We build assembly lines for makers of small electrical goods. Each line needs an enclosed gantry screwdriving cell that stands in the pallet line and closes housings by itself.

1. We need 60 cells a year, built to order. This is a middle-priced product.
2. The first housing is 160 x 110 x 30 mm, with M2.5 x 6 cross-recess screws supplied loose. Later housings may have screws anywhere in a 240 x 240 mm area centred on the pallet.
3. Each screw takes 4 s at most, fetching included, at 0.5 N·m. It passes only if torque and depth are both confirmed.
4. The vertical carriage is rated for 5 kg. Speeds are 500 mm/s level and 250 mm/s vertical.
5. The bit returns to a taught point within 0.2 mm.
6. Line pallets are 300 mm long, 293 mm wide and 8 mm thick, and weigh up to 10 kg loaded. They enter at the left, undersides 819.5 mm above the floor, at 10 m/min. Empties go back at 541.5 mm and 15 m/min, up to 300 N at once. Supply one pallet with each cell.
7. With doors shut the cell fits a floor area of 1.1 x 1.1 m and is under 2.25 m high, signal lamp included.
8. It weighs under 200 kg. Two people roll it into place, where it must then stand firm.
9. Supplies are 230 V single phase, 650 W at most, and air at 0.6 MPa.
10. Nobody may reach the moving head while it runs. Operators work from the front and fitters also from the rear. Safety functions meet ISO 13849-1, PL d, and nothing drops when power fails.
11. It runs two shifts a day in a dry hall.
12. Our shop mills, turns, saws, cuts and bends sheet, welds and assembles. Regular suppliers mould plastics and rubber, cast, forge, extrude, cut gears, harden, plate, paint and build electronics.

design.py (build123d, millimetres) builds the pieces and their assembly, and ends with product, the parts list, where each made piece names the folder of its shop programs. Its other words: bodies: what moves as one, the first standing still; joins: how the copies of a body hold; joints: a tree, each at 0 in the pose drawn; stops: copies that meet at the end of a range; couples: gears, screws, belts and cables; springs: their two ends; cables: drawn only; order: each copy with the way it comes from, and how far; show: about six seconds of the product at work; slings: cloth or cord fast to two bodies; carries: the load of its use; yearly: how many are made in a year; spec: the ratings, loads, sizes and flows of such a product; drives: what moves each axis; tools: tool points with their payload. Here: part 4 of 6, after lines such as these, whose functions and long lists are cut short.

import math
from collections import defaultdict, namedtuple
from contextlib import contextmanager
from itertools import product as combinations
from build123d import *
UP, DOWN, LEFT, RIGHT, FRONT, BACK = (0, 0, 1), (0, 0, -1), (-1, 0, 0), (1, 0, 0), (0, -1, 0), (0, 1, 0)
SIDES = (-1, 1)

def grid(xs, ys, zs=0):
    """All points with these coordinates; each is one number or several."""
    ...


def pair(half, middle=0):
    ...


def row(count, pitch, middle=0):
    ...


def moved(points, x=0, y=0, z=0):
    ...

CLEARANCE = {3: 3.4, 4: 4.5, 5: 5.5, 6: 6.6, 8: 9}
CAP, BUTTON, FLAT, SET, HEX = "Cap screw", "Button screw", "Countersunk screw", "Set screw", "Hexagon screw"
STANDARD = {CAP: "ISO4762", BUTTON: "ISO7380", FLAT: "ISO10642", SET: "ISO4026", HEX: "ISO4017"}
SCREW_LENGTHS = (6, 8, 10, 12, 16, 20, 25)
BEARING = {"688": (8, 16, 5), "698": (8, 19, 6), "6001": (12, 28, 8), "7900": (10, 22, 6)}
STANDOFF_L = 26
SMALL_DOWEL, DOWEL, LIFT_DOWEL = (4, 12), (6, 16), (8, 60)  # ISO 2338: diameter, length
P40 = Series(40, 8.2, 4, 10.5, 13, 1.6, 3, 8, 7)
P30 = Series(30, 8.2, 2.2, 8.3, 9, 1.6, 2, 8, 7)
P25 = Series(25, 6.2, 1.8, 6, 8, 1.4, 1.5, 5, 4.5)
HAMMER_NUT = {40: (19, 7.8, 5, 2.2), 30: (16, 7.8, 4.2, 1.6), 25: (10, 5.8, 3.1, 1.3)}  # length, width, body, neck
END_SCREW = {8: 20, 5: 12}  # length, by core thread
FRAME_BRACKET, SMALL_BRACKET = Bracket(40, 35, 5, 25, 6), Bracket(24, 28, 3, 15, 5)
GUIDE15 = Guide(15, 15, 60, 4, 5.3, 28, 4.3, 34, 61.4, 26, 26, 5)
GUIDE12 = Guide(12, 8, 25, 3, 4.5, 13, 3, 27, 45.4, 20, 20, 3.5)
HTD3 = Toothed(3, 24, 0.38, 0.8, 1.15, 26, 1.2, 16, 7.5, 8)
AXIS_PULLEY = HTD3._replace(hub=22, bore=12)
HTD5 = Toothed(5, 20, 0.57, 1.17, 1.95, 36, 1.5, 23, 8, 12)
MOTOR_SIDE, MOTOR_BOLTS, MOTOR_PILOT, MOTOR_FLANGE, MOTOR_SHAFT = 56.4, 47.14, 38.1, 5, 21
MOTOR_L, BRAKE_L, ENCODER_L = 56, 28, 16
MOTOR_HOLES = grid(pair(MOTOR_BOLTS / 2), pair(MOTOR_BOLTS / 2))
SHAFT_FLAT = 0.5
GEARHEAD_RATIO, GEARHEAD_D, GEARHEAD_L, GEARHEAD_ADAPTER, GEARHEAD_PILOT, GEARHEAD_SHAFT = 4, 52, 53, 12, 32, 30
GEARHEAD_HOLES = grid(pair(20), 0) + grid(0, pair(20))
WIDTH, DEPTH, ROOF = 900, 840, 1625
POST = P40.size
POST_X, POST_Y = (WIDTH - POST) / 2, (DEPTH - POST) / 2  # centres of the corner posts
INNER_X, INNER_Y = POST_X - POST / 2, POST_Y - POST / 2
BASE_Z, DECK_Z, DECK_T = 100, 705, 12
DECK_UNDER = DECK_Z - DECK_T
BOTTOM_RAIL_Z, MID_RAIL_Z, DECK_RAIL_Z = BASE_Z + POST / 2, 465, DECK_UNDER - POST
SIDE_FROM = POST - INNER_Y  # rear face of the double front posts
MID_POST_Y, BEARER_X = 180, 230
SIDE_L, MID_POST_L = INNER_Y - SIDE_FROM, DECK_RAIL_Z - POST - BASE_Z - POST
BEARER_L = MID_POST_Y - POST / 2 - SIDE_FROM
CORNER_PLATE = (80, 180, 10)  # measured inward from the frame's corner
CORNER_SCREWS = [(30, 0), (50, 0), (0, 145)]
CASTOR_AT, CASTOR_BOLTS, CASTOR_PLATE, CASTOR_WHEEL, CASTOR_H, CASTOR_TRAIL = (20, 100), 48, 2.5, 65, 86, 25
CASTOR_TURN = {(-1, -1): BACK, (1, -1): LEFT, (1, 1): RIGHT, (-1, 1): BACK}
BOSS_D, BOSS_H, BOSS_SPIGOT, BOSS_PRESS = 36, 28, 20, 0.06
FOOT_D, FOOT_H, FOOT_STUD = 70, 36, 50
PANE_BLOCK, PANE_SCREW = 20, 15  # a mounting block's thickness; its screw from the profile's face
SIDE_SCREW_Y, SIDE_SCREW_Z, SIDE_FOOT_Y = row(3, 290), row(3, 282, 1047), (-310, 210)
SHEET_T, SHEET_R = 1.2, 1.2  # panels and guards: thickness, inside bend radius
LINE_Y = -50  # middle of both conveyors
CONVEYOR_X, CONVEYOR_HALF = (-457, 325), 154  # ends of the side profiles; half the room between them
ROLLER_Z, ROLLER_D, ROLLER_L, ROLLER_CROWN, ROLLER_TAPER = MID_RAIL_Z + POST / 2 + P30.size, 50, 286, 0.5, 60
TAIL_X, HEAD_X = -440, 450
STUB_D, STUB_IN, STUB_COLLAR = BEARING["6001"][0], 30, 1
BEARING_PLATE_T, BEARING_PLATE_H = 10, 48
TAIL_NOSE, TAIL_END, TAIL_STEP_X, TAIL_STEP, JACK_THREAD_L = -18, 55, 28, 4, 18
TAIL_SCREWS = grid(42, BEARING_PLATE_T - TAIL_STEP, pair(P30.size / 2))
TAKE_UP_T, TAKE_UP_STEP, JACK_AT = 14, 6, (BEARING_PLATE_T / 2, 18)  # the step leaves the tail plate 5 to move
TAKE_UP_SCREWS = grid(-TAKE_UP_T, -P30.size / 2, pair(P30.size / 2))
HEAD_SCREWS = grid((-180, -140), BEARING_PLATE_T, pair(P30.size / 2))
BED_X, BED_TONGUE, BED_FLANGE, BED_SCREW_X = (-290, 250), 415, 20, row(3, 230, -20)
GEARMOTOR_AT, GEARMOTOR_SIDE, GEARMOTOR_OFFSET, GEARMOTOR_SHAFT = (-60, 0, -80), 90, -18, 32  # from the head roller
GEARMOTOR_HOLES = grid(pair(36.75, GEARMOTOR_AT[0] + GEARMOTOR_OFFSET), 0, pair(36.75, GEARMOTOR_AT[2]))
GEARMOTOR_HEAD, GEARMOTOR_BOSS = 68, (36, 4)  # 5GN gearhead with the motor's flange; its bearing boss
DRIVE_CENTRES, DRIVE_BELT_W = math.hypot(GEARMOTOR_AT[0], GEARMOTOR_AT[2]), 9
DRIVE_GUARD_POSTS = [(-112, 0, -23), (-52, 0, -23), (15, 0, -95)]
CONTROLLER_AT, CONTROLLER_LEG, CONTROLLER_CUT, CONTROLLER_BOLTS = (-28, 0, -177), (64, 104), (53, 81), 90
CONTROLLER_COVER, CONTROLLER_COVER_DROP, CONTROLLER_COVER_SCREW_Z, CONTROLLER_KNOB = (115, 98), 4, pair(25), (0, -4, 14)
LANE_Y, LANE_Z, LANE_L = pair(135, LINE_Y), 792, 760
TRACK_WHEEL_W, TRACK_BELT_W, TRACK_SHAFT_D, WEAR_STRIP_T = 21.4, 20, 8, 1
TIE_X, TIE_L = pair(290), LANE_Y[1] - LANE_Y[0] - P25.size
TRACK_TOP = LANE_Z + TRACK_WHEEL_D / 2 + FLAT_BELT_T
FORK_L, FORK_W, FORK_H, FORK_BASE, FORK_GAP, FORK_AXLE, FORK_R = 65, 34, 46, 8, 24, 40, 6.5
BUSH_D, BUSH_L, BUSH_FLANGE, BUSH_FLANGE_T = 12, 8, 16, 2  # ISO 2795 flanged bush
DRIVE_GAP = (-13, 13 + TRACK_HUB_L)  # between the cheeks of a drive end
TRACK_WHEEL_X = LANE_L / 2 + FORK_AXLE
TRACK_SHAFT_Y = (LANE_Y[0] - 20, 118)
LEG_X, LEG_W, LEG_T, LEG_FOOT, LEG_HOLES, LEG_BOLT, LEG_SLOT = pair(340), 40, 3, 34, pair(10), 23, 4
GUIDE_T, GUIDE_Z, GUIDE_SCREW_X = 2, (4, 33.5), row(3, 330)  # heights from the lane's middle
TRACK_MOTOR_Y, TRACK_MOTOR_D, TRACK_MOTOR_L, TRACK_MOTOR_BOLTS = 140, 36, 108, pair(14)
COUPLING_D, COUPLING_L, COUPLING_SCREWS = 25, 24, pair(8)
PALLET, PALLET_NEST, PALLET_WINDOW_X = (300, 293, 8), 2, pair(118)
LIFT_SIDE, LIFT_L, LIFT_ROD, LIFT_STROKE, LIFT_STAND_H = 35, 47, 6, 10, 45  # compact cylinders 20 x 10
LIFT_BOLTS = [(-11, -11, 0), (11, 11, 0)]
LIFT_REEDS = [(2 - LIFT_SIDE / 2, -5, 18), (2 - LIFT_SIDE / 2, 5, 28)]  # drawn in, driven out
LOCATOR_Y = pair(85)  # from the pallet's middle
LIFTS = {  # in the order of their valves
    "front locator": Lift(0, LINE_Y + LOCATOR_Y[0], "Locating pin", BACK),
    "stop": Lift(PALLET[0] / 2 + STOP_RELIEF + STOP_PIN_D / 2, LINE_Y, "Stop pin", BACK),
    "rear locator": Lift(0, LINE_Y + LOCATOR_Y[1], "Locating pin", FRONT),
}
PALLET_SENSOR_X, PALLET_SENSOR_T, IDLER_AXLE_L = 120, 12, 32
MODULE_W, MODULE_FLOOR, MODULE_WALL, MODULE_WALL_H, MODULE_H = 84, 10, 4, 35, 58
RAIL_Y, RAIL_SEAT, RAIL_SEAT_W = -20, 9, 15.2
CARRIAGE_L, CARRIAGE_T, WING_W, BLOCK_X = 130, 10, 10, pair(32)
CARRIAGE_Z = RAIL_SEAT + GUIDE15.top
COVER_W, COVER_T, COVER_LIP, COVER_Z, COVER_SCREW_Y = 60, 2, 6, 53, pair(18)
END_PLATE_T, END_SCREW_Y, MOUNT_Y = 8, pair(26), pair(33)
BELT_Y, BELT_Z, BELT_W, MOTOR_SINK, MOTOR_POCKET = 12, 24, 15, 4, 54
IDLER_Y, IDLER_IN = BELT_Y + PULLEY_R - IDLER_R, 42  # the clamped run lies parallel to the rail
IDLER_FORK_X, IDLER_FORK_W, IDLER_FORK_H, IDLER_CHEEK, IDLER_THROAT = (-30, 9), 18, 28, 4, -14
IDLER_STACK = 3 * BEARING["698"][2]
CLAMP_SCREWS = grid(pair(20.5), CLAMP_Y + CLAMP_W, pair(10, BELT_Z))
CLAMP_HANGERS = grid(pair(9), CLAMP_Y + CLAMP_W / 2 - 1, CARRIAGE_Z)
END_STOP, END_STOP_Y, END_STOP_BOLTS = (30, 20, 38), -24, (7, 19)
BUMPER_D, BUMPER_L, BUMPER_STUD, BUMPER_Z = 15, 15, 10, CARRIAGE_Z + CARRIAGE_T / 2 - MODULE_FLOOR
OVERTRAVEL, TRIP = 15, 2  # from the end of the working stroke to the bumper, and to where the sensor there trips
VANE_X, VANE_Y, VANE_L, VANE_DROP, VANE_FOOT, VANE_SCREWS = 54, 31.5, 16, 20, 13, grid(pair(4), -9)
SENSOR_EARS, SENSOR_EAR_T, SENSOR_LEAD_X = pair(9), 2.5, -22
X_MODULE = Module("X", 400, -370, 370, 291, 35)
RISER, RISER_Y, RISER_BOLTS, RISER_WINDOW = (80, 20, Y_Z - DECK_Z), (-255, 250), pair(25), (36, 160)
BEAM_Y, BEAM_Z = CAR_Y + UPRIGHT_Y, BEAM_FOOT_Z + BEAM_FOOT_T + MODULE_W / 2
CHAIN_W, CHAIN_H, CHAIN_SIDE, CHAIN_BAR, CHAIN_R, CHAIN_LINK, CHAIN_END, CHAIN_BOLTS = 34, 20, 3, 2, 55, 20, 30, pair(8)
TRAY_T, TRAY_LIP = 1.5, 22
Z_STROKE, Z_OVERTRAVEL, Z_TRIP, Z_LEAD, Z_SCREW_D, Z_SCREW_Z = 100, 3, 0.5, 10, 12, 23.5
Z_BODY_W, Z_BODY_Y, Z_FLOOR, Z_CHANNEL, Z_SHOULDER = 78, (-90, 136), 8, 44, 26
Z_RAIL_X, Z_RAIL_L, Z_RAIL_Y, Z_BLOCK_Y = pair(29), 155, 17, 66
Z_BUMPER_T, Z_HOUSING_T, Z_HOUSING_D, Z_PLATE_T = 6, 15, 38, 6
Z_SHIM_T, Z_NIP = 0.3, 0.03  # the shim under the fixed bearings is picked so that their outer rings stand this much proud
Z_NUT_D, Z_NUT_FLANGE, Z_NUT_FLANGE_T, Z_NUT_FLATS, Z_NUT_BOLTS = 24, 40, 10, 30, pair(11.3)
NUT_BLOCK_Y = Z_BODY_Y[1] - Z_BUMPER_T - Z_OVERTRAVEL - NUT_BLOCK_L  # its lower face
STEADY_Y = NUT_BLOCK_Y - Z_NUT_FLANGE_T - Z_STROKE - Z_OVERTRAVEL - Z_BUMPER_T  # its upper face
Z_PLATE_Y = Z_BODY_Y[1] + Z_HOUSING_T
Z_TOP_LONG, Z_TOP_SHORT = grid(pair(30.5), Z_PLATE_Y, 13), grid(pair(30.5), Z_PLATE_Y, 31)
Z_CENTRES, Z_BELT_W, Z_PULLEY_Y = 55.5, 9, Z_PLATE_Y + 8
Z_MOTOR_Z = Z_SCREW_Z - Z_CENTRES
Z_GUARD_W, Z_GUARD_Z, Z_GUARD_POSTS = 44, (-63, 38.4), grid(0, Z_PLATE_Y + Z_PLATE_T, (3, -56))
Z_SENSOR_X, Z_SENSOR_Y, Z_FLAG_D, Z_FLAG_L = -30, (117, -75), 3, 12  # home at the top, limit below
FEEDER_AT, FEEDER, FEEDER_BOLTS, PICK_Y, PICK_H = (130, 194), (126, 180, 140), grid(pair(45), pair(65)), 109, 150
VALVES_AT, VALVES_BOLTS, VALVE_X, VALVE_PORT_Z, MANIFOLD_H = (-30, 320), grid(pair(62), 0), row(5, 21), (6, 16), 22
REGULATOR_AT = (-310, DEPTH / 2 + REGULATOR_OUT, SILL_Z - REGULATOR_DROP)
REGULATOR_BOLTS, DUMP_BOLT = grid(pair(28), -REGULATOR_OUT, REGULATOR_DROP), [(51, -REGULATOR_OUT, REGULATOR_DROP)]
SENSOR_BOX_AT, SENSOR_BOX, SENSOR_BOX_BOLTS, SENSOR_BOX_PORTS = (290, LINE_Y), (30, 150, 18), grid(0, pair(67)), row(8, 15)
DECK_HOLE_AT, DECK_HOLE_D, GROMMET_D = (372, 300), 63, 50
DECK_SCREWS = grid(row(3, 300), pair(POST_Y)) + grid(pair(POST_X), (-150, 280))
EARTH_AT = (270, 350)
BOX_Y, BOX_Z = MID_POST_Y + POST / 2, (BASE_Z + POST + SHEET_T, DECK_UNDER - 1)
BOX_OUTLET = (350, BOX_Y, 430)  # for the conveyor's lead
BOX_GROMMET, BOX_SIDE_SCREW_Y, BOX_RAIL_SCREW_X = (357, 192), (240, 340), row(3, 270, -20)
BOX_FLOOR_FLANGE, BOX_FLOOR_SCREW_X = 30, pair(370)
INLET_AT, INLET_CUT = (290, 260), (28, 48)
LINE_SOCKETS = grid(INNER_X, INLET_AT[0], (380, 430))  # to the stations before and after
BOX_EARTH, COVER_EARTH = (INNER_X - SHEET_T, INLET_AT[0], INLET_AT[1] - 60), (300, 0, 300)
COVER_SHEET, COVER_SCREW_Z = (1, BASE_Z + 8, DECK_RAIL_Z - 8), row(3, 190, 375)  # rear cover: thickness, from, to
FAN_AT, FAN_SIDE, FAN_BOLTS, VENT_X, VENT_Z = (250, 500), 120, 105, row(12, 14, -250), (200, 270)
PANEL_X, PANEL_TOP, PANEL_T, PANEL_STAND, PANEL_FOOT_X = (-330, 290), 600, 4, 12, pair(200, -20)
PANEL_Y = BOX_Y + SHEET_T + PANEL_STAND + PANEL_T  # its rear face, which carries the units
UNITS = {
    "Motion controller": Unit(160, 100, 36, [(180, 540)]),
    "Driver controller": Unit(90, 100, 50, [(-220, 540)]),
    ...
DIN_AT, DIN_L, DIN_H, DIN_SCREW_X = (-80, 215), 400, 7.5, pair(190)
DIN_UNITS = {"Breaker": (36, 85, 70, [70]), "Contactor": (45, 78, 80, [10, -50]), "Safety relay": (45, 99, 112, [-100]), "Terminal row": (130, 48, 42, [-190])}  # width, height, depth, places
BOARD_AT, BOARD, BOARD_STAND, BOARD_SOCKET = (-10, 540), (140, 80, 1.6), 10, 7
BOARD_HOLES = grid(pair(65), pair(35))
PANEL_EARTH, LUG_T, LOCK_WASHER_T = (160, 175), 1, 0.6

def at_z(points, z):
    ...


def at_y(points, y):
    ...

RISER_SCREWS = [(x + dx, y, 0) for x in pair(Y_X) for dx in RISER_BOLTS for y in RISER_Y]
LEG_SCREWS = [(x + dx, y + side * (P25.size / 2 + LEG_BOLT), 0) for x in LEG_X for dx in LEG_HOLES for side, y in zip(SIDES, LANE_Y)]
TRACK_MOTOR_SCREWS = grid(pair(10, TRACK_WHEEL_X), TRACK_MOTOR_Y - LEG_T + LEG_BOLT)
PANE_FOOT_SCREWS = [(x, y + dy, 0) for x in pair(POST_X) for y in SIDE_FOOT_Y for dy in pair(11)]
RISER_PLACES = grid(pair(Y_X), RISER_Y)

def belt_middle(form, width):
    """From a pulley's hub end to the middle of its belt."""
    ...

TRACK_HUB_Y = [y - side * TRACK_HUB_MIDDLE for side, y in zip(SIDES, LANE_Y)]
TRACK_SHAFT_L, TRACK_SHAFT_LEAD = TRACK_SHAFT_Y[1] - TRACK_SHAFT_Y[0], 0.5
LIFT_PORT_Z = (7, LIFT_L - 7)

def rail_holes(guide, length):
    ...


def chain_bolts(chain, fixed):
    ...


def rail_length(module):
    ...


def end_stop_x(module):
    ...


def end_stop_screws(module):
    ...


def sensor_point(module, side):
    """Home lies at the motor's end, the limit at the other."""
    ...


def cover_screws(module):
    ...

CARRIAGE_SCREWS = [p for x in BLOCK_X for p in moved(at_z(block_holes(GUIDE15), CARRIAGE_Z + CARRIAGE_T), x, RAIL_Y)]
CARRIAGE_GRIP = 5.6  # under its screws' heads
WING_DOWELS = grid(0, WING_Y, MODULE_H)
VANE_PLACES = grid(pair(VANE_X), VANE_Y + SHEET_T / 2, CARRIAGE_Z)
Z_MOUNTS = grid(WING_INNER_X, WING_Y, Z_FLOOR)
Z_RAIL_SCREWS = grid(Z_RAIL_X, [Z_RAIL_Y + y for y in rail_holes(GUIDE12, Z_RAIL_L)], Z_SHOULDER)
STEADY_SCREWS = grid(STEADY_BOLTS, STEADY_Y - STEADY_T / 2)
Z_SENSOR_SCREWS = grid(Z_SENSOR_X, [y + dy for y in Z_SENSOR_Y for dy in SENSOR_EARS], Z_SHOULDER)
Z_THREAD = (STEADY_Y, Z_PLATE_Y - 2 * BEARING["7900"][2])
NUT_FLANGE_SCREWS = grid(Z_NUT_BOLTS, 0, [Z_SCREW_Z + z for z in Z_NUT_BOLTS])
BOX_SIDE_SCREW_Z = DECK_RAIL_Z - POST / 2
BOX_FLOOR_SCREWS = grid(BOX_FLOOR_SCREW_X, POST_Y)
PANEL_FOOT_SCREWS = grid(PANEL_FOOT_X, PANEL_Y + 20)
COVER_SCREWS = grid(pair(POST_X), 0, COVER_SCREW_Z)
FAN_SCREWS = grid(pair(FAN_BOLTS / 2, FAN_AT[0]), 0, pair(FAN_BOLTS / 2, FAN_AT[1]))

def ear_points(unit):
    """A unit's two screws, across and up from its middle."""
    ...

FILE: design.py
def make_lock_washer(d):
    with BuildPart() as washer:
        with BuildSketch():
            Circle(d)
            Circle(CLEARANCE[d] / 2, mode=Mode.SUBTRACT)
            with PolarLocations(d, 10):
                Rectangle(0.4 * d, 0.2 * d, mode=Mode.SUBTRACT)
        extrude(amount=LOCK_WASHER_T)
    return washer.part


# ================================================================ fitting
# Screws and nuts on the axes, the head, the pulleys and the conveyors go in with medium thread locker.
PLACES, BODIES, JOINS, NAMED = defaultdict(list), defaultdict(list), [], {}
BENCHES, GROUPS, FASTENERS = [[]], [], {}


def listed(vector):
    return [round(v, 3) + 0 for v in vector]


def against(way):
    return tuple(-v for v in way)


def times(way, length):
    return tuple(v * length for v in way)


@contextmanager
def aside(name):
    """What is put meanwhile is built on the bench, as a group."""
    GROUPS.append(name)
    name = f"{name} {GROUPS.count(name)}"
    BENCHES.append([])
    yield "@" + name
    steps = BENCHES.pop()
    BENCHES[-1].append({"group": name, "steps": steps})


class Fitter:
    """Places pieces on one body, in the coordinates of one place, and notes the order in which they go in."""

    def __init__(self, place=Location(), body="frame"):
        self.place, self.body = place, body

    def at(self, origin=(0, 0, 0), z=UP, x=None, y=None, turn=0):
        x = x or (Vector(y).cross(Vector(z)) if y else BACK if z in (LEFT, RIGHT) else RIGHT)
        return Fitter(self.place * Plane(origin, x, z).location * Rotation(0, 0, turn), self.body)

    def on(self, body):
        return Fitter(self.place, body)

    def point(self, point=(0, 0, 0)):
        return listed((self.place * Location(point)).position)

    def way(self, way=UP):
        return listed((self.place * Location(way)).position - self.place.position)

    def lay(self, name):
        PLACES[name].append(self.place)
        copy = f"{name}-{len(PLACES[name])}"
        BODIES[self.body].append(copy)
        return copy

    def step(self, copies, comes=UP, travel=40, **how):
        """One step of the order; a list in place of a way is a path, from the place outward."""
        if isinstance(comes, list):
            how["path"] = [self.way(move) for move in comes]
        elif comes:
            how.update({"from": self.way(comes), "travel": travel})
        BENCHES[-1].append({"put": copies if isinstance(copies, list) else [copies], **how})
        return copies

    def put(self, name, comes=UP, travel=40, **how):
        return self.step(self.lay(name), comes, travel, **how)

    def put_all(self, name, points, way=UP, travel=40, then=None):
        return self.step([self.at(p, way).lay(name) for p in points], [times(way, travel), then] if then else way, travel)

    def screws(self, kind, d, length, points, way=UP, room=8, then=None):
        name = f"{kind} M{d}x{length}"
        FASTENERS[name] = {"bought": f"{STANDARD[kind]} M{d}x{length}"}
        return self.put_all(name, points, way, length + room, then)

    def turn_in(self, name):
        """Drops into a slot and locks with a quarter turn."""
        return self.put(name, UP, 20, turn={"at": self.point(), "axis": self.way(), "angle": 90})

    def slot_nuts(self, series, d, points, way, along):
        for point in moved(points, *times(way, -series.lip)):
            self.at(point, way, along).turn_in(f"Hammer nut {series.size} M{d}")

    def slot_screws(self, series, d, points, way, grip, kind=CAP, **path):
        reach = grip + series.lip + 0.7 * HAMMER_NUT[series.size][2]
        self.screws(kind, d, min(n for n in SCREW_LENGTHS if n >= reach), moved(points, *times(way, grip)), way, **path)

    @contextmanager
    def bolted(self, series, d, points, way, along, grip, kind=CAP, **path):
        """Hammer nuts go into the slot under these points, and what is put meanwhile is screwed to them."""
        self.slot_nuts(series, d, points, way, along)
        yield
        self.slot_screws(series, d, points, way, grip, kind, **path)

    def rail(self, name, series, length, cells=1):
        """A bar along z with its end screws started; their heads slide into the slots of the bars that it meets."""
        with aside(name.lower()) as group:
            self.put(name, None)
            for way, z in ((DOWN, -series.lip), (UP, length + series.lip)):
                self.screws(BUTTON, series.thread, END_SCREW[series.thread], grid(0, row(cells, series.size), z), way)
        return group

    def frame_bracket(self):
        size = FRAME_BRACKET
        with self.bolted(P40, size.thread, [(size.hole, 0, 0)], UP, RIGHT, size.wall, room=size.leg):
            with self.bolted(P40, size.thread, [(0, 0, size.hole)], RIGHT, UP, size.wall, room=size.leg):
                self.put("Frame bracket", (0.6, 0, 0.8), 30)

    def bearing(self, number, inner, outer, comes=UP, travel=30):
        """Both rings, each on its body."""
        return self.step([self.on(inner).lay(f"Bearing {number} inner"), self.on(outer).lay(f"Bearing {number} outer")], comes, travel)

    def lock_pulley(self, form):
        """By its set screw, on the shaft's flat."""
        flat, length = form.bore / 2 - SHAFT_FLAT, math.ceil((form.hub - form.bore) / 2 + SHAFT_FLAT)
        self.screws(SET, 4, length, [(flat + length, 0, form.hub_l / 2)], RIGHT, 2)

    def belt_drive(self, belt, pulley, form, seats):
        """An endless belt goes on together with its two pulleys, and so passes no flange."""
        with aside("belt drive") as group:
            pulleys = self.step([place.lay(pulley) for place in seats], None)
            copy = self.put(belt, None, in_place="wound")
        self.step(group, UP, 30)
        for place in seats:
            place.lock_pulley(form)
        return copy, pulleys

    def dowels(self, dowel, points, way, piece):
        """Pressed halfway into a face of this piece."""
        d, length = dowel
        for point in moved(points, *times(way, -length / 2)):
            join("press", self.at(point, way).put(f"Dowel {d}x{length}", UP, length + 10), piece)

    def earth_stud(self, wall=None):
        """On bare metal: screwed into a plate, or through a thin wall into a nut."""
        self.put("Earth lug")
        self.at((0, 0, LUG_T)).put("Lock washer")
        if wall:
            self.at((0, 0, LUG_T + LOCK_WASHER_T)).put("Nut M5")
            self.screws(BUTTON, 5, 12 if wall > 2 else 10, [(0, 0, -wall)], DOWN)
        else:
            self.screws(BUTTON, 5, 10, [(0, 0, LUG_T + LOCK_WASHER_T)])

    def gland(self, name):
        self.put(name)
        self.at((0, 0, -SHEET_T)).put("Gland nut", DOWN, 30)

    def glazed(self, name):
        with aside(name.lower()) as group:
            self.put(name + " pane", None)
            self.put(name + " gasket", None, in_place="wound")
        return group

    def hinge(self, name, on, axis=UP, **more):
        JOINTS.append({"name": name, "type": "hinge", "on": on, "moves": name, "at": self.point(), "axis": self.way(axis), **more})

    def slide(self, name, on, axis, span, ends):
        """ends: the two copies that meet at each end of the span."""
        JOINTS.append({"name": name, "type": "slide", "on": on, "moves": name, "at": self.point(), "axis": self.way(axis), "range": list(span)})
        STOPS.extend({"joint": name, "at": at, "between": list(between)} for at, between in zip(span, ends))


JOINTS, STOPS, COUPLES, DRIVES, SPRINGS = [], [], [], [], []
CELL = Fitter()


def join(how, copy, *others):
    JOINS.extend([copy, other, how] for other in others)


def drive(joint, by, rated, peak, speed, **more):
    DRIVES.append({"joint": joint, "by": list(by), "rated": rated, "peak": peak, "speed": speed, **more})


def fit_side_frame(side):
    x = side * POST_X
    with aside("side frame") as frame:
        CELL.step(CELL.at((x, SIDE_FROM, BOTTOM_RAIL_Z), BACK, y=UP).rail("Bottom side rail", P40, SIDE_L), None)
        CELL.step(CELL.at((x, MID_POST_Y, BASE_Z + POST)).rail("Middle post", P40, MID_POST_L), BACK, 260)
        if side < 0:  # the return conveyor's drive hangs where a right one would be
            CELL.step(CELL.at((x, SIDE_FROM, MID_RAIL_Z), BACK, y=UP).rail("Conveyor bearer", P40, BEARER_L), UP, 200)
        CELL.step(CELL.at((x, SIDE_FROM, DECK_RAIL_Z), BACK, y=UP).rail("Side deck rail", P40, SIDE_L, 2), FRONT, 260)
        CELL.at((x, -INNER_Y, BASE_Z)).put("Front post", UP, 620)
        CELL.at((x, POST_Y, BASE_Z)).put("Rear post", UP, 620)
        corners = [(y, z, inward, rise) for y, inward in ((SIDE_FROM, BACK), (INNER_Y, FRONT)) for z, rise in ((BASE_Z + POST, UP), (DECK_RAIL_Z - POST, DOWN))]
        for y, z, inward, rise in corners + [(SIDE_FROM, MID_RAIL_Z - POST / 2, BACK, DOWN)] * (side < 0):
            CELL.at((x, y, z), rise, inward).frame_bracket()
    return frame


def fit_corner(sx, sy):
    t = CORNER_PLATE[2]
    plate = CELL.at((sx * POST_X, sy * POST_Y, BASE_Z - t / 2), (0, 0, sx * sy), (-sx, 0, 0))
    under = CELL.at((sx * POST_X, sy * POST_Y, BASE_Z - t))
    with aside("corner") as corner:
        join("press", plate.put("Corner plate", None), under.put("Foot boss", DOWN, 20))
        castor = CELL.at((*plate.point(CASTOR_AT)[:2], BASE_Z - t), x=CASTOR_TURN[sx, sy])
        axle = castor.at((CASTOR_TRAIL, 0, CASTOR_WHEEL / 2 - CASTOR_H), BACK)
        castor.step([castor.lay("Castor fork"), axle.lay("Castor wheel"), axle.lay("Castor axle")], DOWN)
        castor.screws(CAP, 6, 10, grid(pair(CASTOR_BOLTS / 2), pair(CASTOR_BOLTS / 2), -CASTOR_PLATE), DOWN)
        with aside("foot") as foot:
            stud = CELL.at((sx * POST_X, sy * POST_Y, FOOT_H))
            stud.step([stud.lay("Foot stud"), stud.lay("Foot base")], None)
            under.at((0, 0, -BOSS_H), DOWN).put("Nut M12", DOWN, 50)
        CELL.step(foot, DOWN)
    screws = [(*plate.point(p)[:2], BASE_Z) for p in CORNER_SCREWS]
    with CELL.bolted(P40, 6, screws[:2], DOWN, RIGHT, t), CELL.bolted(P40, 6, screws[2:], DOWN, BACK, t):
        CELL.step(corner, DOWN)


def fit_base():
    CELL.step(fit_side_frame(-1), None)
    for y in pair(POST_Y):
        CELL.step(CELL.at((-INNER_X, y, BOTTOM_RAIL_Z), RIGHT, y=UP).rail("Long rail", P40, 2 * INNER_X), UP, 620)
    conveyor_rail_y = (SIDE_FROM - POST / 2, MID_POST_Y)
    front, rear = (CELL.at((-INNER_X, y, MID_RAIL_Z), RIGHT, y=UP) for y in conveyor_rail_y)
    with aside("conveyor frame") as frame:
        CELL.step(front.rail("Conveyor rail", P40, 2 * INNER_X), None)
        CELL.step(CELL.at((BEARER_X, SIDE_FROM, MID_RAIL_Z), BACK, y=UP).rail("Conveyor bearer", P40, BEARER_L), RIGHT, 220)
        rear.put("Conveyor rail", DOWN, 220)
    CELL.step(frame, UP, 270)
    for y in pair(POST_Y):
        CELL.step(CELL.at((-INNER_X, y, DECK_RAIL_Z), RIGHT, y=UP).rail("Long deck rail", P40, 2 * INNER_X, 2), UP, 100)
    CELL.step(fit_side_frame(1), UP, 620)
    for side, y in list(combinations(SIDES, conveyor_rail_y))[1:]:  # the front rail has none at its left end
        CELL.at((side * INNER_X, y, MID_RAIL_Z - POST / 2), DOWN, (-side, 0, 0)).frame_bracket()
    for sx, sy in combinations(SIDES, SIDES):
        fit_corner(sx, sy)


def fit_roller(x, body, plates):
    """A roller with its stubs, bearings and plates; the drive stub is at the front."""
    slope = (-GEARMOTOR_AT[0], 0, -GEARMOTOR_AT[2])
    width = BEARING["6001"][2]
    with aside("roller") as group:
        roller = CELL.at((x, LINE_Y, ROLLER_Z), FRONT, slope).on(body)
        NAMED[body] = roller.put("Roller", None)
        for way, name, flip in zip((UP, DOWN), plates, (UP, DOWN)):
            end = roller.at(times(way, ROLLER_L / 2), way)
            stub = end.put("Drive stub" if name == "Drive plate" else "Roller stub", UP, STUB_IN + 10)
            inner, outer = end.at((0, 0, STUB_COLLAR)).bearing("6001", body, "frame", travel=GEARMOTOR_SHAFT + width)
            plate = CELL.at((x, LINE_Y - flip[2] * CONVEYOR_HALF, ROLLER_Z), flip).put(name, FRONT, GEARMOTOR_SHAFT + width)
            join("press", stub, NAMED[body], inner)
            join("press", outer, plate)
    roller.hinge(body, "frame")
    return group


def fit_conveyor_drive():
    plate = CELL.at((HEAD_X, LINE_Y - CONVEYOR_HALF, ROLLER_Z))
    slope = (-GEARMOTOR_AT[0], 0, -GEARMOTOR_AT[2])
    face = moved([GEARMOTOR_AT], y=BEARING_PLATE_T)[0]
    shaft = plate.at(face, FRONT, slope).on("return motor")
    motor = plate.step([plate.at(face, FRONT).lay("Gear motor"), shaft.lay("Gear motor shaft")], BACK)
    plate.put_all("Nut M6", at_y(GEARMOTOR_HOLES, BEARING_PLATE_T + GEARMOTOR_HEAD), BACK, 110)
    plate.screws(CAP, 6, 90, GEARMOTOR_HOLES, FRONT)
    seats = [plate.at((x, -1, z), FRONT, slope).on(body) for (x, _, z), body in (((0, 0, 0), "return belt"), (GEARMOTOR_AT, "return motor"))]
    belt, pulleys = plate.at((0, -1 - belt_middle(HTD5, DRIVE_BELT_W), 0), FRONT, slope).belt_drive("Conveyor drive belt", "Conveyor pulley", HTD5, seats)
    plate.put_all("Standoff M4", DRIVE_GUARD_POSTS, FRONT, 15)
    plate.at((0, -STANDOFF_L, 0)).put("Drive guard", FRONT)
    plate.screws(BUTTON, 4, 8, at_y(DRIVE_GUARD_POSTS, -STANDOFF_L - SHEET_T), FRONT)
    controller = plate.at(CONTROLLER_AT)
    join("press", controller.put("Speed controller", FRONT, 130), controller.at(CONTROLLER_KNOB, FRONT).put("Speed knob"))
    controller.screws(BUTTON, 4, 12, grid(0, -4, pair(CONTROLLER_BOLTS / 2)), FRONT)
    halves = [controller.at((0, 0, -CONTROLLER_COVER_DROP), (0, 0, side), (side, 0, 0)) for side in SIDES]
    with aside("controller box") as box:
        join("weld", halves[0].put("Controller cover", None), halves[1].put("Controller cover", LEFT, 75))
    controller.step(box, BACK, CONTROLLER_COVER[0] + 5)
    for cover in halves:
        cover.screws(BUTTON, 3, 6, grid(-CONTROLLER_LEG[0] / 2 - SHEET_T, BEARING_PLATE_T / 2, CONTROLLER_COVER_SCREW_Z), LEFT)
    shaft.hinge("return motor", "frame")
    COUPLES.append({"follows": "return motor", "drive": "return belt", "between": pulleys[::-1], "belt": belt})
    drive("return belt", motor, 3, 4.5, 560)


def fit_return_conveyor():
    size, bearers = SMALL_BRACKET, (-POST_X, BEARER_X)
    bed_screws = grid(BED_SCREW_X, 0, P30.size / 2)
    tail_screws, head_screws = (at_y(moved(points, x), 0) for points, x in ((TAIL_SCREWS, TAIL_X), (HEAD_SCREWS, HEAD_X)))
    faces = {side: CELL.at((0, LINE_Y + side * CONVEYOR_HALF, ROLLER_Z)) for side in SIDES}
    feet = [(x, LINE_Y + side * (CONVEYOR_HALF + P30.size + size.hole), ROLLER_Z - P30.size) for x in bearers for side in SIDES]
    with aside("return conveyor") as conveyor:
        CELL.at((0, LINE_Y, ROLLER_Z + ROLLER_D / 2)).put("Slider bed", None)
        for side, face in faces.items():
            inward, outward = (0, -side, 0), (0, side, 0)
            with aside("conveyor side") as bar:
                face.at((CONVEYOR_X[0], side * P30.size / 2, 0), RIGHT, y=UP).put("Conveyor side", None)
                face.slot_nuts(P30, 5, bed_screws + tail_screws + head_screws, inward, RIGHT)
                for x in bearers:
                    bracket = face.at((x, side * P30.size, -P30.size), x=outward)
                    with bracket.bolted(P30, size.thread, [(0, 0, size.hole)], RIGHT, BACK, size.wall):
                        bracket.put("Conveyor bracket", RIGHT)
            CELL.step(bar, outward)
            face.slot_screws(P30, 5, bed_screws, inward, SHEET_T, BUTTON)
        CELL.step(fit_roller(TAIL_X, "return tail", ("Tail plate", "Tail plate")), LEFT, 100)
        CELL.step(fit_roller(HEAD_X, "return belt", ("Drive plate", "Head plate")), RIGHT, 100)
        for side, face in faces.items():
            inward = (0, -side, 0)
            jack = face.at((CONVEYOR_X[0], 0, 0), (0, 0, -side))
            jack.put("Take-up block", LEFT)
            jack.screws(FLAT, 8, 30, TAKE_UP_SCREWS, LEFT)
            face.slot_screws(P30, 5, head_screws, inward, BEARING_PLATE_T)
            face.slot_screws(P30, 5, tail_screws, inward, BEARING_PLATE_T - TAIL_STEP, HEX)
        belt = CELL.at(((TAIL_X + HEAD_X) / 2, LINE_Y, ROLLER_Z)).put("Return belt", None, in_place="wound")
        for side, face in faces.items():
            face.at((CONVEYOR_X[0], 0, 0), (0, 0, -side)).screws(CAP, 5, 25, [(-TAKE_UP_T, *JACK_AT)], LEFT)
        fit_conveyor_drive()
    with CELL.bolted(P40, size.thread, feet[:2], UP, BACK, size.wall, room=size.leg, then=times(LEFT, 70)), CELL.bolted(P40, size.thread, feet[2:], UP, BACK, size.wall, room=220):
        CELL.step(conveyor, RIGHT, 950)
    COUPLES.append({"follows": "return tail", "drive": "return belt", "between": [NAMED["return tail"], NAMED["return belt"]], "belt": belt})


def panel_place(at, rise=0):
    return CELL.at((at[0], PANEL_Y + rise, at[1]), BACK, LEFT)


def fit_mounting_panel():
    with aside("mounting panel") as group:
        CELL.put("Mounting panel", None)
        for name, unit in UNITS.items():
            for at in unit.at:
                panel_place(at).put(name)
                panel_place(at).screws(BUTTON, 3, 6, ear_points(unit))
        with aside("terminal rail") as rail:
            din = panel_place(DIN_AT).put("DIN rail", None)
            for name, (*_, places) in DIN_UNITS.items():
                for x in places:
                    join("clamp", panel_place((x, DIN_AT[1])).put(name, RIGHT, DIN_L), din)  # it slides on from the end
        CELL.step(rail, BACK)
        panel_place(DIN_AT).screws(BUTTON, 3, 6, grid(DIN_SCREW_X, 0, 1))
        panel_place(BOARD_AT).put_all("Standoff M3", BOARD_HOLES)
        panel_place(BOARD_AT, BOARD_STAND).put("Output board")
        panel_place(BOARD_AT, BOARD_STAND).screws(BUTTON, 3, 6, at_z(BOARD_HOLES, BOARD[2]))
        panel_place(PANEL_EARTH).earth_stud(PANEL_T)
    return group


def fit_control_box():
    def sides(z):
        return [(grid(side * INNER_X, BOX_SIDE_SCREW_Y, z), (-side, 0, 0)) for side in SIDES]

    floor_z, rail_screws = BASE_Z + POST, grid(BOX_RAIL_SCREW_X, BOX_Y, MID_RAIL_Z)
    for points, way in sides(BOTTOM_RAIL_Z) + sides(BOX_SIDE_SCREW_Z):
        CELL.slot_nuts(P40, 5, points, way, BACK)
    with CELL.bolted(P40, 5, at_z(BOX_FLOOR_SCREWS, floor_z), UP, RIGHT, SHEET_T, BUTTON):
        CELL.at((0, 0, floor_z)).put("Box floor", [times(UP, BOX_FLOOR_FLANGE + 5), times(BACK, 240)])
    with CELL.bolted(P40, 6, rail_screws, BACK, RIGHT, PANEL_Y - BOX_Y, BUTTON):
        CELL.put("Control box", UP, 560)
        for points, way in sides(BOTTOM_RAIL_Z) + sides(BOX_SIDE_SCREW_Z):
            CELL.slot_screws(P40, 5, points, way, SHEET_T, BUTTON, room=70)
        CELL.put_all("Panel spacer", moved(rail_screws, y=SHEET_T), BACK)
        CELL.step(fit_mounting_panel(), [times(UP, 5), times(BACK, 240)])
    CELL.put_all("Nut M4", at_z(PANEL_FOOT_SCREWS, BOX_Z[0] + PANEL_T), UP, 10)
    CELL.screws(BUTTON, 4, 10, at_z(PANEL_FOOT_SCREWS, floor_z), DOWN)
    port = CELL.at((BOX_GROMMET[0], BOX_Y, BOX_GROMMET[1]), FRONT)
    join("snap", port.step([port.lay("Box grommet"), port.lay("Box grommet cap")])[0], "Control box-1")
    CELL.at(BOX_OUTLET, FRONT).gland("Cable gland")
    for point in LINE_SOCKETS:
        CELL.at(point, RIGHT).gland("Line socket")
    join("snap", CELL.at((INNER_X, *INLET_AT), RIGHT, y=UP).put("Mains inlet"), "Control box-1")
    CELL.at(BOX_EARTH, LEFT).earth_stud(SHEET_T)
    with aside("rear cover") as cover:
        rear = CELL.at((0, DEPTH / 2, 0))
        rear.put("Box cover", None)
        rear.at(COVER_EARTH, FRONT).earth_stud(COVER_SHEET[0])
        rear.at((FAN_AT[0], 0, FAN_AT[1]), FRONT).put("Fan")
        rear.screws(BUTTON, 4, 12, at_y(FAN_SCREWS, COVER_SHEET[0]), BACK)
    with rear.bolted(P40, 5, COVER_SCREWS, BACK, UP, COVER_SHEET[0], BUTTON):
        CELL.step(cover, BACK)


DECK = CELL.at((0, 0, DECK_Z))


def fit_lift(name, lift):
    place = DECK.at((lift.x, lift.y, 0), y=lift.facing)
    stand = place.put("Lift stand")
    join("press", place.at((0, 0, 1 - DECK_T)).put("Dowel {}x{}".format(*LIFT_DOWEL), UP, LIFT_DOWEL[1] + 5), stand)
    cylinder = place.at((0, 0, LIFT_STAND_H))
    unit = cylinder.step([cylinder.lay("Lift cylinder"), cylinder.on(name).lay("Lift rod")])
    place.screws(CAP, 5, 65, at_z(LIFT_BOLTS, -DECK_T), DOWN)
    cylinder.at((0, 0, LIFT_L + LIFT_ROD + LIFT_STROKE)).on(name).put(lift.pin, UP, 20)
    for point in LIFT_REEDS:
        join("clamp", cylinder.at(point, BACK).put("Reed switch", LEFT, 15), unit[0])
    DECK.put_all("Throttle elbow", grid(lift.x, lift.y + lift.facing[1] * LIFT_SIDE / 2, [LIFT_STAND_H + z for z in LIFT_PORT_Z]), lift.facing, 10)
    cylinder.at((0, 0, LIFT_L)).slide(name, "frame", UP, (-LIFT_STROKE, 0), (unit, unit))
    drive(name, unit, 115, 155, 100)  # pull and push at 0.5 MPa


def fit_deck():
    with aside("deck") as deck:
        DECK.put("Deck", None)
        for point, riser in zip(RISER_PLACES, DECK.put_all("Riser", RISER_PLACES)):
            DECK.dowels(DOWEL, [point], DOWN, riser)
            if point[0] > 0:  # the driven Y module is the datum; the other is set parallel by running the beam along it, then tightened
                DECK.dowels(DOWEL, at_z([point], RISER[2]), UP, riser)
        DECK.screws(CAP, 8, 25, at_z(RISER_SCREWS, -DECK_T), DOWN)
        for name, lift in LIFTS.items():
            fit_lift(name, lift)
        box = DECK.at((*SENSOR_BOX_AT, 0))
        box.put("Sensor box")
        box.screws(CAP, 5, 25, at_z(SENSOR_BOX_BOLTS, SENSOR_BOX[2]))
        feeder = DECK.at((*FEEDER_AT, 0))
        feeder.step([feeder.lay("Screw feeder"), feeder.at((0, 0, FEEDER[2])).lay("Feeder track")])
        feeder.screws(CAP, 4, 16, at_z(FEEDER_BOLTS, -DECK_T), DOWN)
    for along, points in ((RIGHT, [p for p in DECK_SCREWS if abs(p[1]) == POST_Y]), (BACK, [p for p in DECK_SCREWS if abs(p[0]) == POST_X])):
        CELL.slot_nuts(P40, 6, at_z(points, DECK_UNDER), UP, along)
    CELL.step(deck, UP, 100)
    CELL.slot_screws(P40, 6, at_z(DECK_SCREWS, DECK_UNDER), UP, DECK_T, FLAT)
    join("snap", DECK.at((*DECK_HOLE_AT, 0)).put("Deck grommet"), "Deck-1")
    DECK.at((*EARTH_AT, 0)).earth_stud()
    DECK.put_all("Pane foot", grid(pair(POST_X), SIDE_FOOT_Y))
    DECK.screws(CAP, 5, 30, at_z(PANE_FOOT_SCREWS, PANE_BLOCK))


def fit_air_units():
    bank = DECK.at((*VALVES_AT, 0))
    valves = [bank.at((x, 0, MANIFOLD_H)).lay("Valve" if x < VALVE_X[-1] else "Vacuum ejector") for x in VALVE_X]
    bank.step([bank.lay("Manifold"), *valves])
    bank.screws(CAP, 5, 30, at_z(VALVES_BOLTS, MANIFOLD_H))
    service = CELL.at(REGULATOR_AT)
    for name, bolts in (("Filter regulator", REGULATOR_BOLTS), ("Dump valve", DUMP_BOLT)):
        with service.bolted(P40, 5, bolts, BACK, RIGHT, 2):
            service.put(name, BACK)


def drive_end_place(side, y):
    """The wheel's hub lies toward the other lane, at +y of this place."""
    return CELL.at((LANE_L / 2, y, LANE_Z), (0, 0, -side))

def fit_lane(side, y):
    """What a lane carries before the common shaft goes in; gives its idler's body and copy."""
    lane = CELL.at((0, y, LANE_Z))
    lane.at((0, 0, P25.size)).put("Wear strip", LEFT, LANE_L + 10)
    idler_end, drive_end = lane.at((-LANE_L / 2, 0, 0), x=LEFT), drive_end_place(side, y)
    forks = [idler_end.put("Idler end", RIGHT), drive_end.put("Drive end", RIGHT)]
    for end in (idler_end, drive_end):
        end.screws(CAP, 5, 16, grid(FORK_BASE, 0, row(2, P25.size)), RIGHT)
    body = "front idler" if side < 0 else "rear idler"
    axle = idler_end.at((FORK_AXLE, 0, 0), (0, -side, 0))
    idler = axle.on(body).put("Track idler", RIGHT, 60)
    join("press", axle.at((0, 0, -IDLER_AXLE_L / 2)).put("Idler axle", UP, FORK_W + 5), forks[0])
    axle.hinge(body, "frame")
    for k, cheek in zip(SIDES, DRIVE_GAP):
        bush = drive_end.at((FORK_AXLE, cheek, 0), (0, k, 0))
        join("press", bush.put("Flanged bush", [times(DOWN, BUSH_L + 2), times(RIGHT, 50)]), forks[1])
    face = lane.at((0, side * P25.size / 2, 0), x=(side, 0, 0))
    with face.bolted(P25, 4, grid(GUIDE_SCREW_X, 0, P25.size / 2), BACK, RIGHT, GUIDE_T, BUTTON):
        face.put("Pallet guide", BACK)
    for x in LEG_X:
        with face.bolted(P25, 4, grid([x + dx for dx in LEG_HOLES], 0, -P25.size / 2), BACK, RIGHT, LEG_T, BUTTON):
            face.at((x, 0, DECK_Z - LANE_Z)).put("Track leg", BACK)
    if side < 0:
        inside = lane.at((PALLET_SENSOR_X, P25.size / 2, P25.size / 2))
        with inside.bolted(P25, 4, [(0, 0, 0)], BACK, RIGHT, PALLET_SENSOR_T):
            inside.put("Pallet sensor", BACK)
    return body, idler


def fit_pallet():
    """It runs in from the left, with the locators drawn in."""
    place = CELL.at((0, LINE_Y, TRACK_TOP))
    with aside("pallet") as group:
        pallet = place.put("Pallet", None)
        for name, y in zip(("Locating bush", "Slotted bush"), LOCATOR_Y):
            join("press", place.at((0, y, 0)).put(name, DOWN, 20), pallet)
    place.step(group, LEFT, WIDTH / 2 + PALLET[0] / 2 + 10, aside={copy: [0, 0, -LIFT_STROKE] for copy in BODIES["front locator"] + BODIES["rear locator"]})
    join("rests", pallet, "Track belt-1", "Track belt-2")
    join("rests", place.at((0, 0, PALLET[2] - PALLET_NEST)).put("Work"), pallet)


def fit_track():
    front, rear = (CELL.at((-LANE_L / 2, y, LANE_Z), RIGHT, y=UP) for y in LANE_Y)
    with aside("track") as track:
        front.put("Lane", None)
        for side, x in zip(SIDES, TIE_X):
            CELL.step(CELL.at((x, LINE_Y - TIE_L / 2, LANE_Z), BACK, y=UP).rail("Track tie", P25, TIE_L, 2), (side, 0, 0), 120)
        rear.put("Lane", UP, LANE_L)
        idlers = [fit_lane(side, y) for side, y in zip(SIDES, LANE_Y)]
    CELL.step(track, UP, 150)
    DECK.screws(CAP, 5, 12, at_z(LEG_SCREWS, LEG_T))
    wheels = [drive_end_place(side, y).at((FORK_AXLE, 0, 0), BACK).on("track").put("Track wheel", RIGHT, 60) for side, y in zip(SIDES, LANE_Y)]
    shaft = CELL.at((TRACK_WHEEL_X, 0, LANE_Z), BACK).on("track")
    shaft.at((0, 0, TRACK_SHAFT_Y[0])).put("Track shaft", DOWN, TRACK_SHAFT_L + 10)
    flat = TRACK_SHAFT_D / 2 - SHAFT_FLAT
    shaft.screws(SET, 5, 8, grid(flat + 8, 0, TRACK_HUB_Y), RIGHT)
    for y, (body, idler), wheel in zip(LANE_Y, idlers, wheels):
        belt = CELL.at((0, y, LANE_Z)).put("Track belt", None, in_place="wound")
        COUPLES.append({"follows": body, "drive": "track", "between": [idler, wheel], "belt": belt})
    coupling = shaft.at((0, 0, TRACK_SHAFT_Y[1] + 1))
    coupling.put("Coupling", UP, 20)
    with aside("track drive") as unit:
        DECK.at((TRACK_WHEEL_X, TRACK_MOTOR_Y - LEG_T, 0)).put("Track motor stand", None)
        face = CELL.at((TRACK_WHEEL_X, TRACK_MOTOR_Y, LANE_Z), FRONT)
        motor = face.step([face.lay("Track motor"), face.at((0, 0, -10)).on("track").lay("Track motor shaft")], DOWN)
        face.screws(CAP, 3, 8, grid(0, TRACK_MOTOR_BOLTS, LEG_T))
    CELL.step(unit, [times(BACK, 14), times(RIGHT, 60)])
    DECK.screws(BUTTON, 5, 12, at_z(TRACK_MOTOR_SCREWS, LEG_T))
    coupling.screws(SET, 4, 8, grid(flat + 8, 0, COUPLING_SCREWS), RIGHT)
    shaft.at((0, 0, LINE_Y)).hinge("track", "frame")
    drive("track", motor, 3, 4.5, 360)  # the track drive limits the peak, and slows to a third when the sensor sees a pallet, 30 before the stop
    fit_pallet()


def fit_belt_drive(place, module, rotor, output, idler):
    """Geared motor and idler of a belt module; gives the motor's two parts, the pulley and the idler's middle ring."""
    face = place.at((module.motor, BELT_Y, MOTOR_SINK))
    flange, hub = face.at((0, 0, -GEARHEAD_L)), face.at((0, 0, BELT_Z - MOTOR_SINK - belt_middle(AXIS_PULLEY, BELT_W))).on(output)
    with aside("axis motor") as group:
        gearhead = [face.lay("Axis gearhead"), face.on(output).lay("Gearhead shaft")]
        motor = face.step([flange.lay("Axis motor"), flange.on(rotor).lay("Axis rotor"), flange.at((0, 0, -MOTOR_L)).lay("Axis encoder"), *gearhead], None)
        flange.screws(CAP, 4, 12, at_z(MOTOR_HOLES, -MOTOR_FLANGE), DOWN)
        pulley = hub.put("Axis pulley", UP, 30)
        hub.lock_pulley(AXIS_PULLEY)
    place.step(group, DOWN)
    face.screws(CAP, 5, 16, at_z(GEARHEAD_HOLES, MODULE_FLOOR - MOTOR_SINK), room=40)
    axle = place.at((module.start + IDLER_IN, IDLER_Y, BELT_Z))
    with aside("idler") as group:
        axle.at((0, 0, -IDLER_FORK_H / 2)).put("Idler fork", None)
        width = BEARING["698"][2]
        rings = [axle.at((0, 0, z - width / 2)).bearing("698", place.body, idler, RIGHT) for z in row(3, width)]
        pin = axle.put("Idler pin", UP)
        for way in (UP, DOWN):
            axle.at(times(way, IDLER_STACK / 2), way, LEFT).put("E-clip", LEFT, 20)
    place.step(group, UP)
    face.hinge(output, place.body)
    flange.hinge(rotor, place.body)
    axle.hinge(idler, place.body)
    COUPLES.append({"follows": rotor, "drive": output, "ratio": GEARHEAD_RATIO, "between": [motor[1], gearhead[1]], "unit": True})
    return motor[:2], pulley, rings[1][1]


def fit_module(place, module, axis, driven=True):
    """A belt module along x, without its dust cover; its carriage belongs to the body named as the axis."""
    car, rotor, output, idler = place.at((module.pose, 0, 0)).on(axis), axis + " rotor", axis + " pulley", axis + " idler"
    with aside(module.name + " module") as group:
        place.put(module.name + " body", None)
        rail = place.at((0, RAIL_Y, RAIL_SEAT))
        rail.put(module.name + " rail")
        rail.screws(CAP, 4, 16, grid(rail_holes(GUIDE15, rail_length(module)), 0, GUIDE15.height - GUIDE15.sink))
        run_off = rail_length(module) / 2 + module.pose + GUIDE15.block_l + 5
        car.step([car.at((x, RAIL_Y, RAIL_SEAT)).lay("Guide block 15") for x in BLOCK_X], [times(LEFT, run_off), times(UP, 40)])
        bumpers = []
        for side in SIDES:
            stop = place.at((side * end_stop_x(module), END_STOP_Y, MODULE_FLOOR), x=(side, 0, 0))
            stop.put("End stop")
            bumpers.append(stop.at((0, 0, BUMPER_Z), LEFT).put("Bumper", UP, BUMPER_STUD + 5))
        place.screws(CAP, 6, 20, at_z(end_stop_screws(module), 0), DOWN)
        with aside("carriage") as table:
            carriage = car.put("Carriage", None)
            car.dowels(SMALL_DOWEL, WING_DOWELS, UP, carriage)
            if driven:
                clamp = car.put("Belt clamp", DOWN)
                car.screws(CAP, 4, 12, moved(CLAMP_HANGERS, z=CARRIAGE_GRIP), room=16)
                for point in VANE_PLACES:
                    car.at(point).put("Axis flag", DOWN)
                    car.at(point).screws(BUTTON, 3, 6, at_z(VANE_SCREWS, -SHEET_T), DOWN, room=VANE_DROP)
        car.step(table, UP, 60)
        car.screws(CAP, 4, 10, at_z(CARRIAGE_SCREWS, CARRIAGE_Z + CARRIAGE_GRIP), room=16)
        for way, face, x in ((LEFT, module.start - END_PLATE_T, module.start - END_PLATE_T), (RIGHT, module.end + END_PLATE_T, module.end)):
            place.at((x, 0, 0)).put("End plate", way)
            place.screws(CAP, 4, 16, grid(face, END_SCREW_Y, MODULE_FLOOR / 2), way)
        if driven:
            for side, name in zip(SIDES, ("Limit sensor", "Home sensor")):
                sensor = place.at(sensor_point(module, side), x=(side, 0, 0))
                sensor.put(name)
                sensor.screws(CAP, 3, 8, grid(SENSOR_EARS, 0, SENSOR_EAR_T))
            motor, pulley, ring = fit_belt_drive(place, module, rotor, output, idler)
            belt = place.at((module.motor, BELT_Y, BELT_Z)).put(module.name + " belt", None, in_place="threaded")  # cut to length; its ends meet in the clamp
            car.put("Clamp plate", [times(FRONT, 8), times(RIGHT, 100), times(UP, 60)])
            car.screws(BUTTON, 3, 16, CLAMP_SCREWS, BACK)
            place.at((module.start + IDLER_IN + IDLER_FORK_X[0], IDLER_Y, BELT_Z), LEFT).put("Nut M5", FRONT)  # locks the tension screw
            place.screws(CAP, 5, 30, [(module.start - END_PLATE_T, IDLER_Y, BELT_Z)], LEFT)
            span = [end - module.pose for end in pair(module.stroke / 2 + OVERTRAVEL)]
            car.at((0, RAIL_Y, CARRIAGE_Z)).slide(axis, place.body, RIGHT, span, [(carriage, bumper) for bumper in bumpers])
            COUPLES.insert(-1, {"follows": output, "drive": axis, "ratio": -360 / (HTD3.pitch * HTD3.teeth), "between": [pulley, clamp], "belt": belt})
            COUPLES.append({"follows": idler, "drive": output, "between": [ring, pulley], "belt": belt})
            drive(axis, motor, 80, 160, 500)  # the peak takes 0.5 N m of the motor, at up to 1670 rpm
    return group


def fit_dust_cover(place, module):
    cover = place.at((0, 0, COVER_Z))
    cover.put(module.name + " cover")
    cover.screws(BUTTON, 3, 8, cover_screws(module))


def fit_chain(place, name, chain, moving):
    copy = place.put(name, UP, 140)
    place.put_all("Nut M3", moved(chain_bolts(chain, True), z=-CHAIN_BAR - TRAY_T), DOWN, 10)
    place.screws(BUTTON, 3, 8, chain_bolts(chain, True), room=CHAIN_H)
    place.on(moving).screws(BUTTON, 3, 8, chain_bolts(chain, False), room=CHAIN_H)
    SLINGS.append([copy, place.body, moving])  # a chain of links that rolls at its bend


SLINGS = []
BEAM = CELL.at((0, BEAM_Y, BEAM_Z), FRONT).on("y")
Z_UNIT = BEAM.at((X_MODULE.pose, 0, MODULE_H)).on("x")
HEAD = Z_UNIT.on("z")


def fit_ball_screw(axis):
    """Screw, nut and fixed bearings; the screw's axis is z."""
    screw, width = axis.on("z screw"), BEARING["7900"][2]
    with aside("ball screw") as group:
        unit = screw.step([screw.lay("Ball screw"), axis.at((0, 0, NUT_BLOCK_Y), turn=90).on("z").lay("Ball nut")], None)
        HEAD.at((0, NUT_BLOCK_Y, 0)).put("Nut block", BACK, 90)
        HEAD.screws(CAP, 4, 16, at_y(NUT_FLANGE_SCREWS, NUT_BLOCK_Y - Z_NUT_FLANGE_T), FRONT)
        with aside("fixed bearing") as bearing:
            housing = Z_UNIT.at((0, Z_BODY_Y[1], 0)).put("Z bearing housing", None)
            bumper = axis.at((0, 0, Z_BODY_Y[1]), DOWN).put("Z bumper")
            axis.at((0, 0, Z_THREAD[1] - Z_SHIM_T)).put("Bearing shim")
            inners = [axis.at((0, 0, Z_THREAD[1] + k * width)).bearing("7900", "z screw", "x")[0] for k in range(2)]
        axis.step(bearing, UP, 60)
        screw.at((0, 0, Z_PLATE_Y)).put("Lock nut")
    join("glue", bumper, housing)
    join("press", unit[0], *inners)
    screw.at((0, 0, Z_PLATE_Y)).hinge("z screw", "x")
    COUPLES.append({"follows": "z screw", "drive": "z", "ratio": -360 / Z_LEAD, "between": unit, "unit": True})
    return group, unit[1], bumper


def fit_z_unit():
    axis = Z_UNIT.at((0, 0, Z_SCREW_Z), BACK, UP)
    with aside("Z unit") as group:
        Z_UNIT.put("Z body", None)
        for x in Z_RAIL_X:
            Z_UNIT.at((x, Z_RAIL_Y, Z_SHOULDER), x=BACK).put("Z rail")
        Z_UNIT.screws(CAP, 3, 10, moved(Z_RAIL_SCREWS, z=GUIDE12.height - GUIDE12.sink))
        HEAD.step([HEAD.at((x, Z_BLOCK_Y, Z_SHOULDER), x=BACK).lay("Guide block 12") for x in Z_RAIL_X], FRONT, Z_RAIL_L + 20)
        for name, y in zip(("Home sensor", "Limit sensor"), Z_SENSOR_Y):
            Z_UNIT.at((Z_SENSOR_X, y, Z_SHOULDER), x=BACK).put(name)
        Z_UNIT.screws(CAP, 3, 8, moved(Z_SENSOR_SCREWS, z=SENSOR_EAR_T))
        steady = Z_UNIT.at((0, STEADY_Y, 0)).put("Z steady")
        Z_UNIT.screws(FLAT, 4, 16, STEADY_SCREWS, DOWN)
        inner, outer = axis.at((0, 0, STEADY_Y - BEARING["688"][2])).bearing("688", "z screw", "x")
        lower = axis.at((0, 0, STEADY_Y)).put("Z bumper")
        screw, nut, upper = fit_ball_screw(axis)
        Z_UNIT.step(screw, [times(BACK, 18), times(UP, 50)])
        top = Z_PLATE_Y + Z_PLATE_T
        Z_UNIT.at((0, Z_PLATE_Y, 0)).put("Z motor plate", BACK)
        Z_UNIT.screws(CAP, 5, 30, at_y(Z_TOP_LONG, top), BACK)
        Z_UNIT.screws(CAP, 5, 16, at_y(Z_TOP_SHORT, top), BACK)
        face = Z_UNIT.at((0, Z_PLATE_Y, Z_MOTOR_Z), BACK, UP)
        rotor = face.at(turn=180 + 180 / HTD3.teeth).on("z rotor")  # the belt has an odd number of teeth
        ends = [face.at((0, 0, -MOTOR_L)).lay("Z brake"), face.at((0, 0, -MOTOR_L - BRAKE_L)).lay("Z encoder")]
        motor = face.step([face.lay("Z motor"), rotor.lay("Z rotor"), *ends], DOWN)
        face.screws(CAP, 4, 10, at_z(MOTOR_HOLES, -MOTOR_FLANGE), DOWN)
        seats = [rotor.at((0, 0, Z_PULLEY_Y - Z_PLATE_Y)), axis.at((0, 0, Z_PULLEY_Y)).on("z screw")]
        belt, pulleys = axis.at((0, 0, Z_PULLEY_Y + belt_middle(HTD3, Z_BELT_W))).belt_drive("Z belt", "Z pulley", HTD3, seats)
        Z_UNIT.put_all("Standoff M4", Z_GUARD_POSTS, BACK)
        Z_UNIT.at((0, top + STANDOFF_L, 0), x=LEFT).put("Z belt guard", FRONT)
        Z_UNIT.screws(BUTTON, 4, 8, at_y(Z_GUARD_POSTS, top + STANDOFF_L + SHEET_T), BACK)
    Z_UNIT.step(group, UP, 120)
    Z_UNIT.screws(CAP, 5, 12, moved(Z_MOUNTS, z=-5.2), room=30)
    join("glue", lower, steady)
    join("press", inner, "Ball screw-1")
    HEAD.at((0, Z_BLOCK_Y, Z_SHOULDER)).slide("z", "x", BACK, (-Z_STROKE - Z_OVERTRAVEL, Z_OVERTRAVEL), ((nut, lower), (nut, upper)))
    rotor.hinge("z rotor", "x")
    COUPLES.append({"follows": "z rotor", "drive": "z screw", "between": pulleys, "belt": belt})
    drive("z", motor[:2], 200, 600, 250, brake=True)
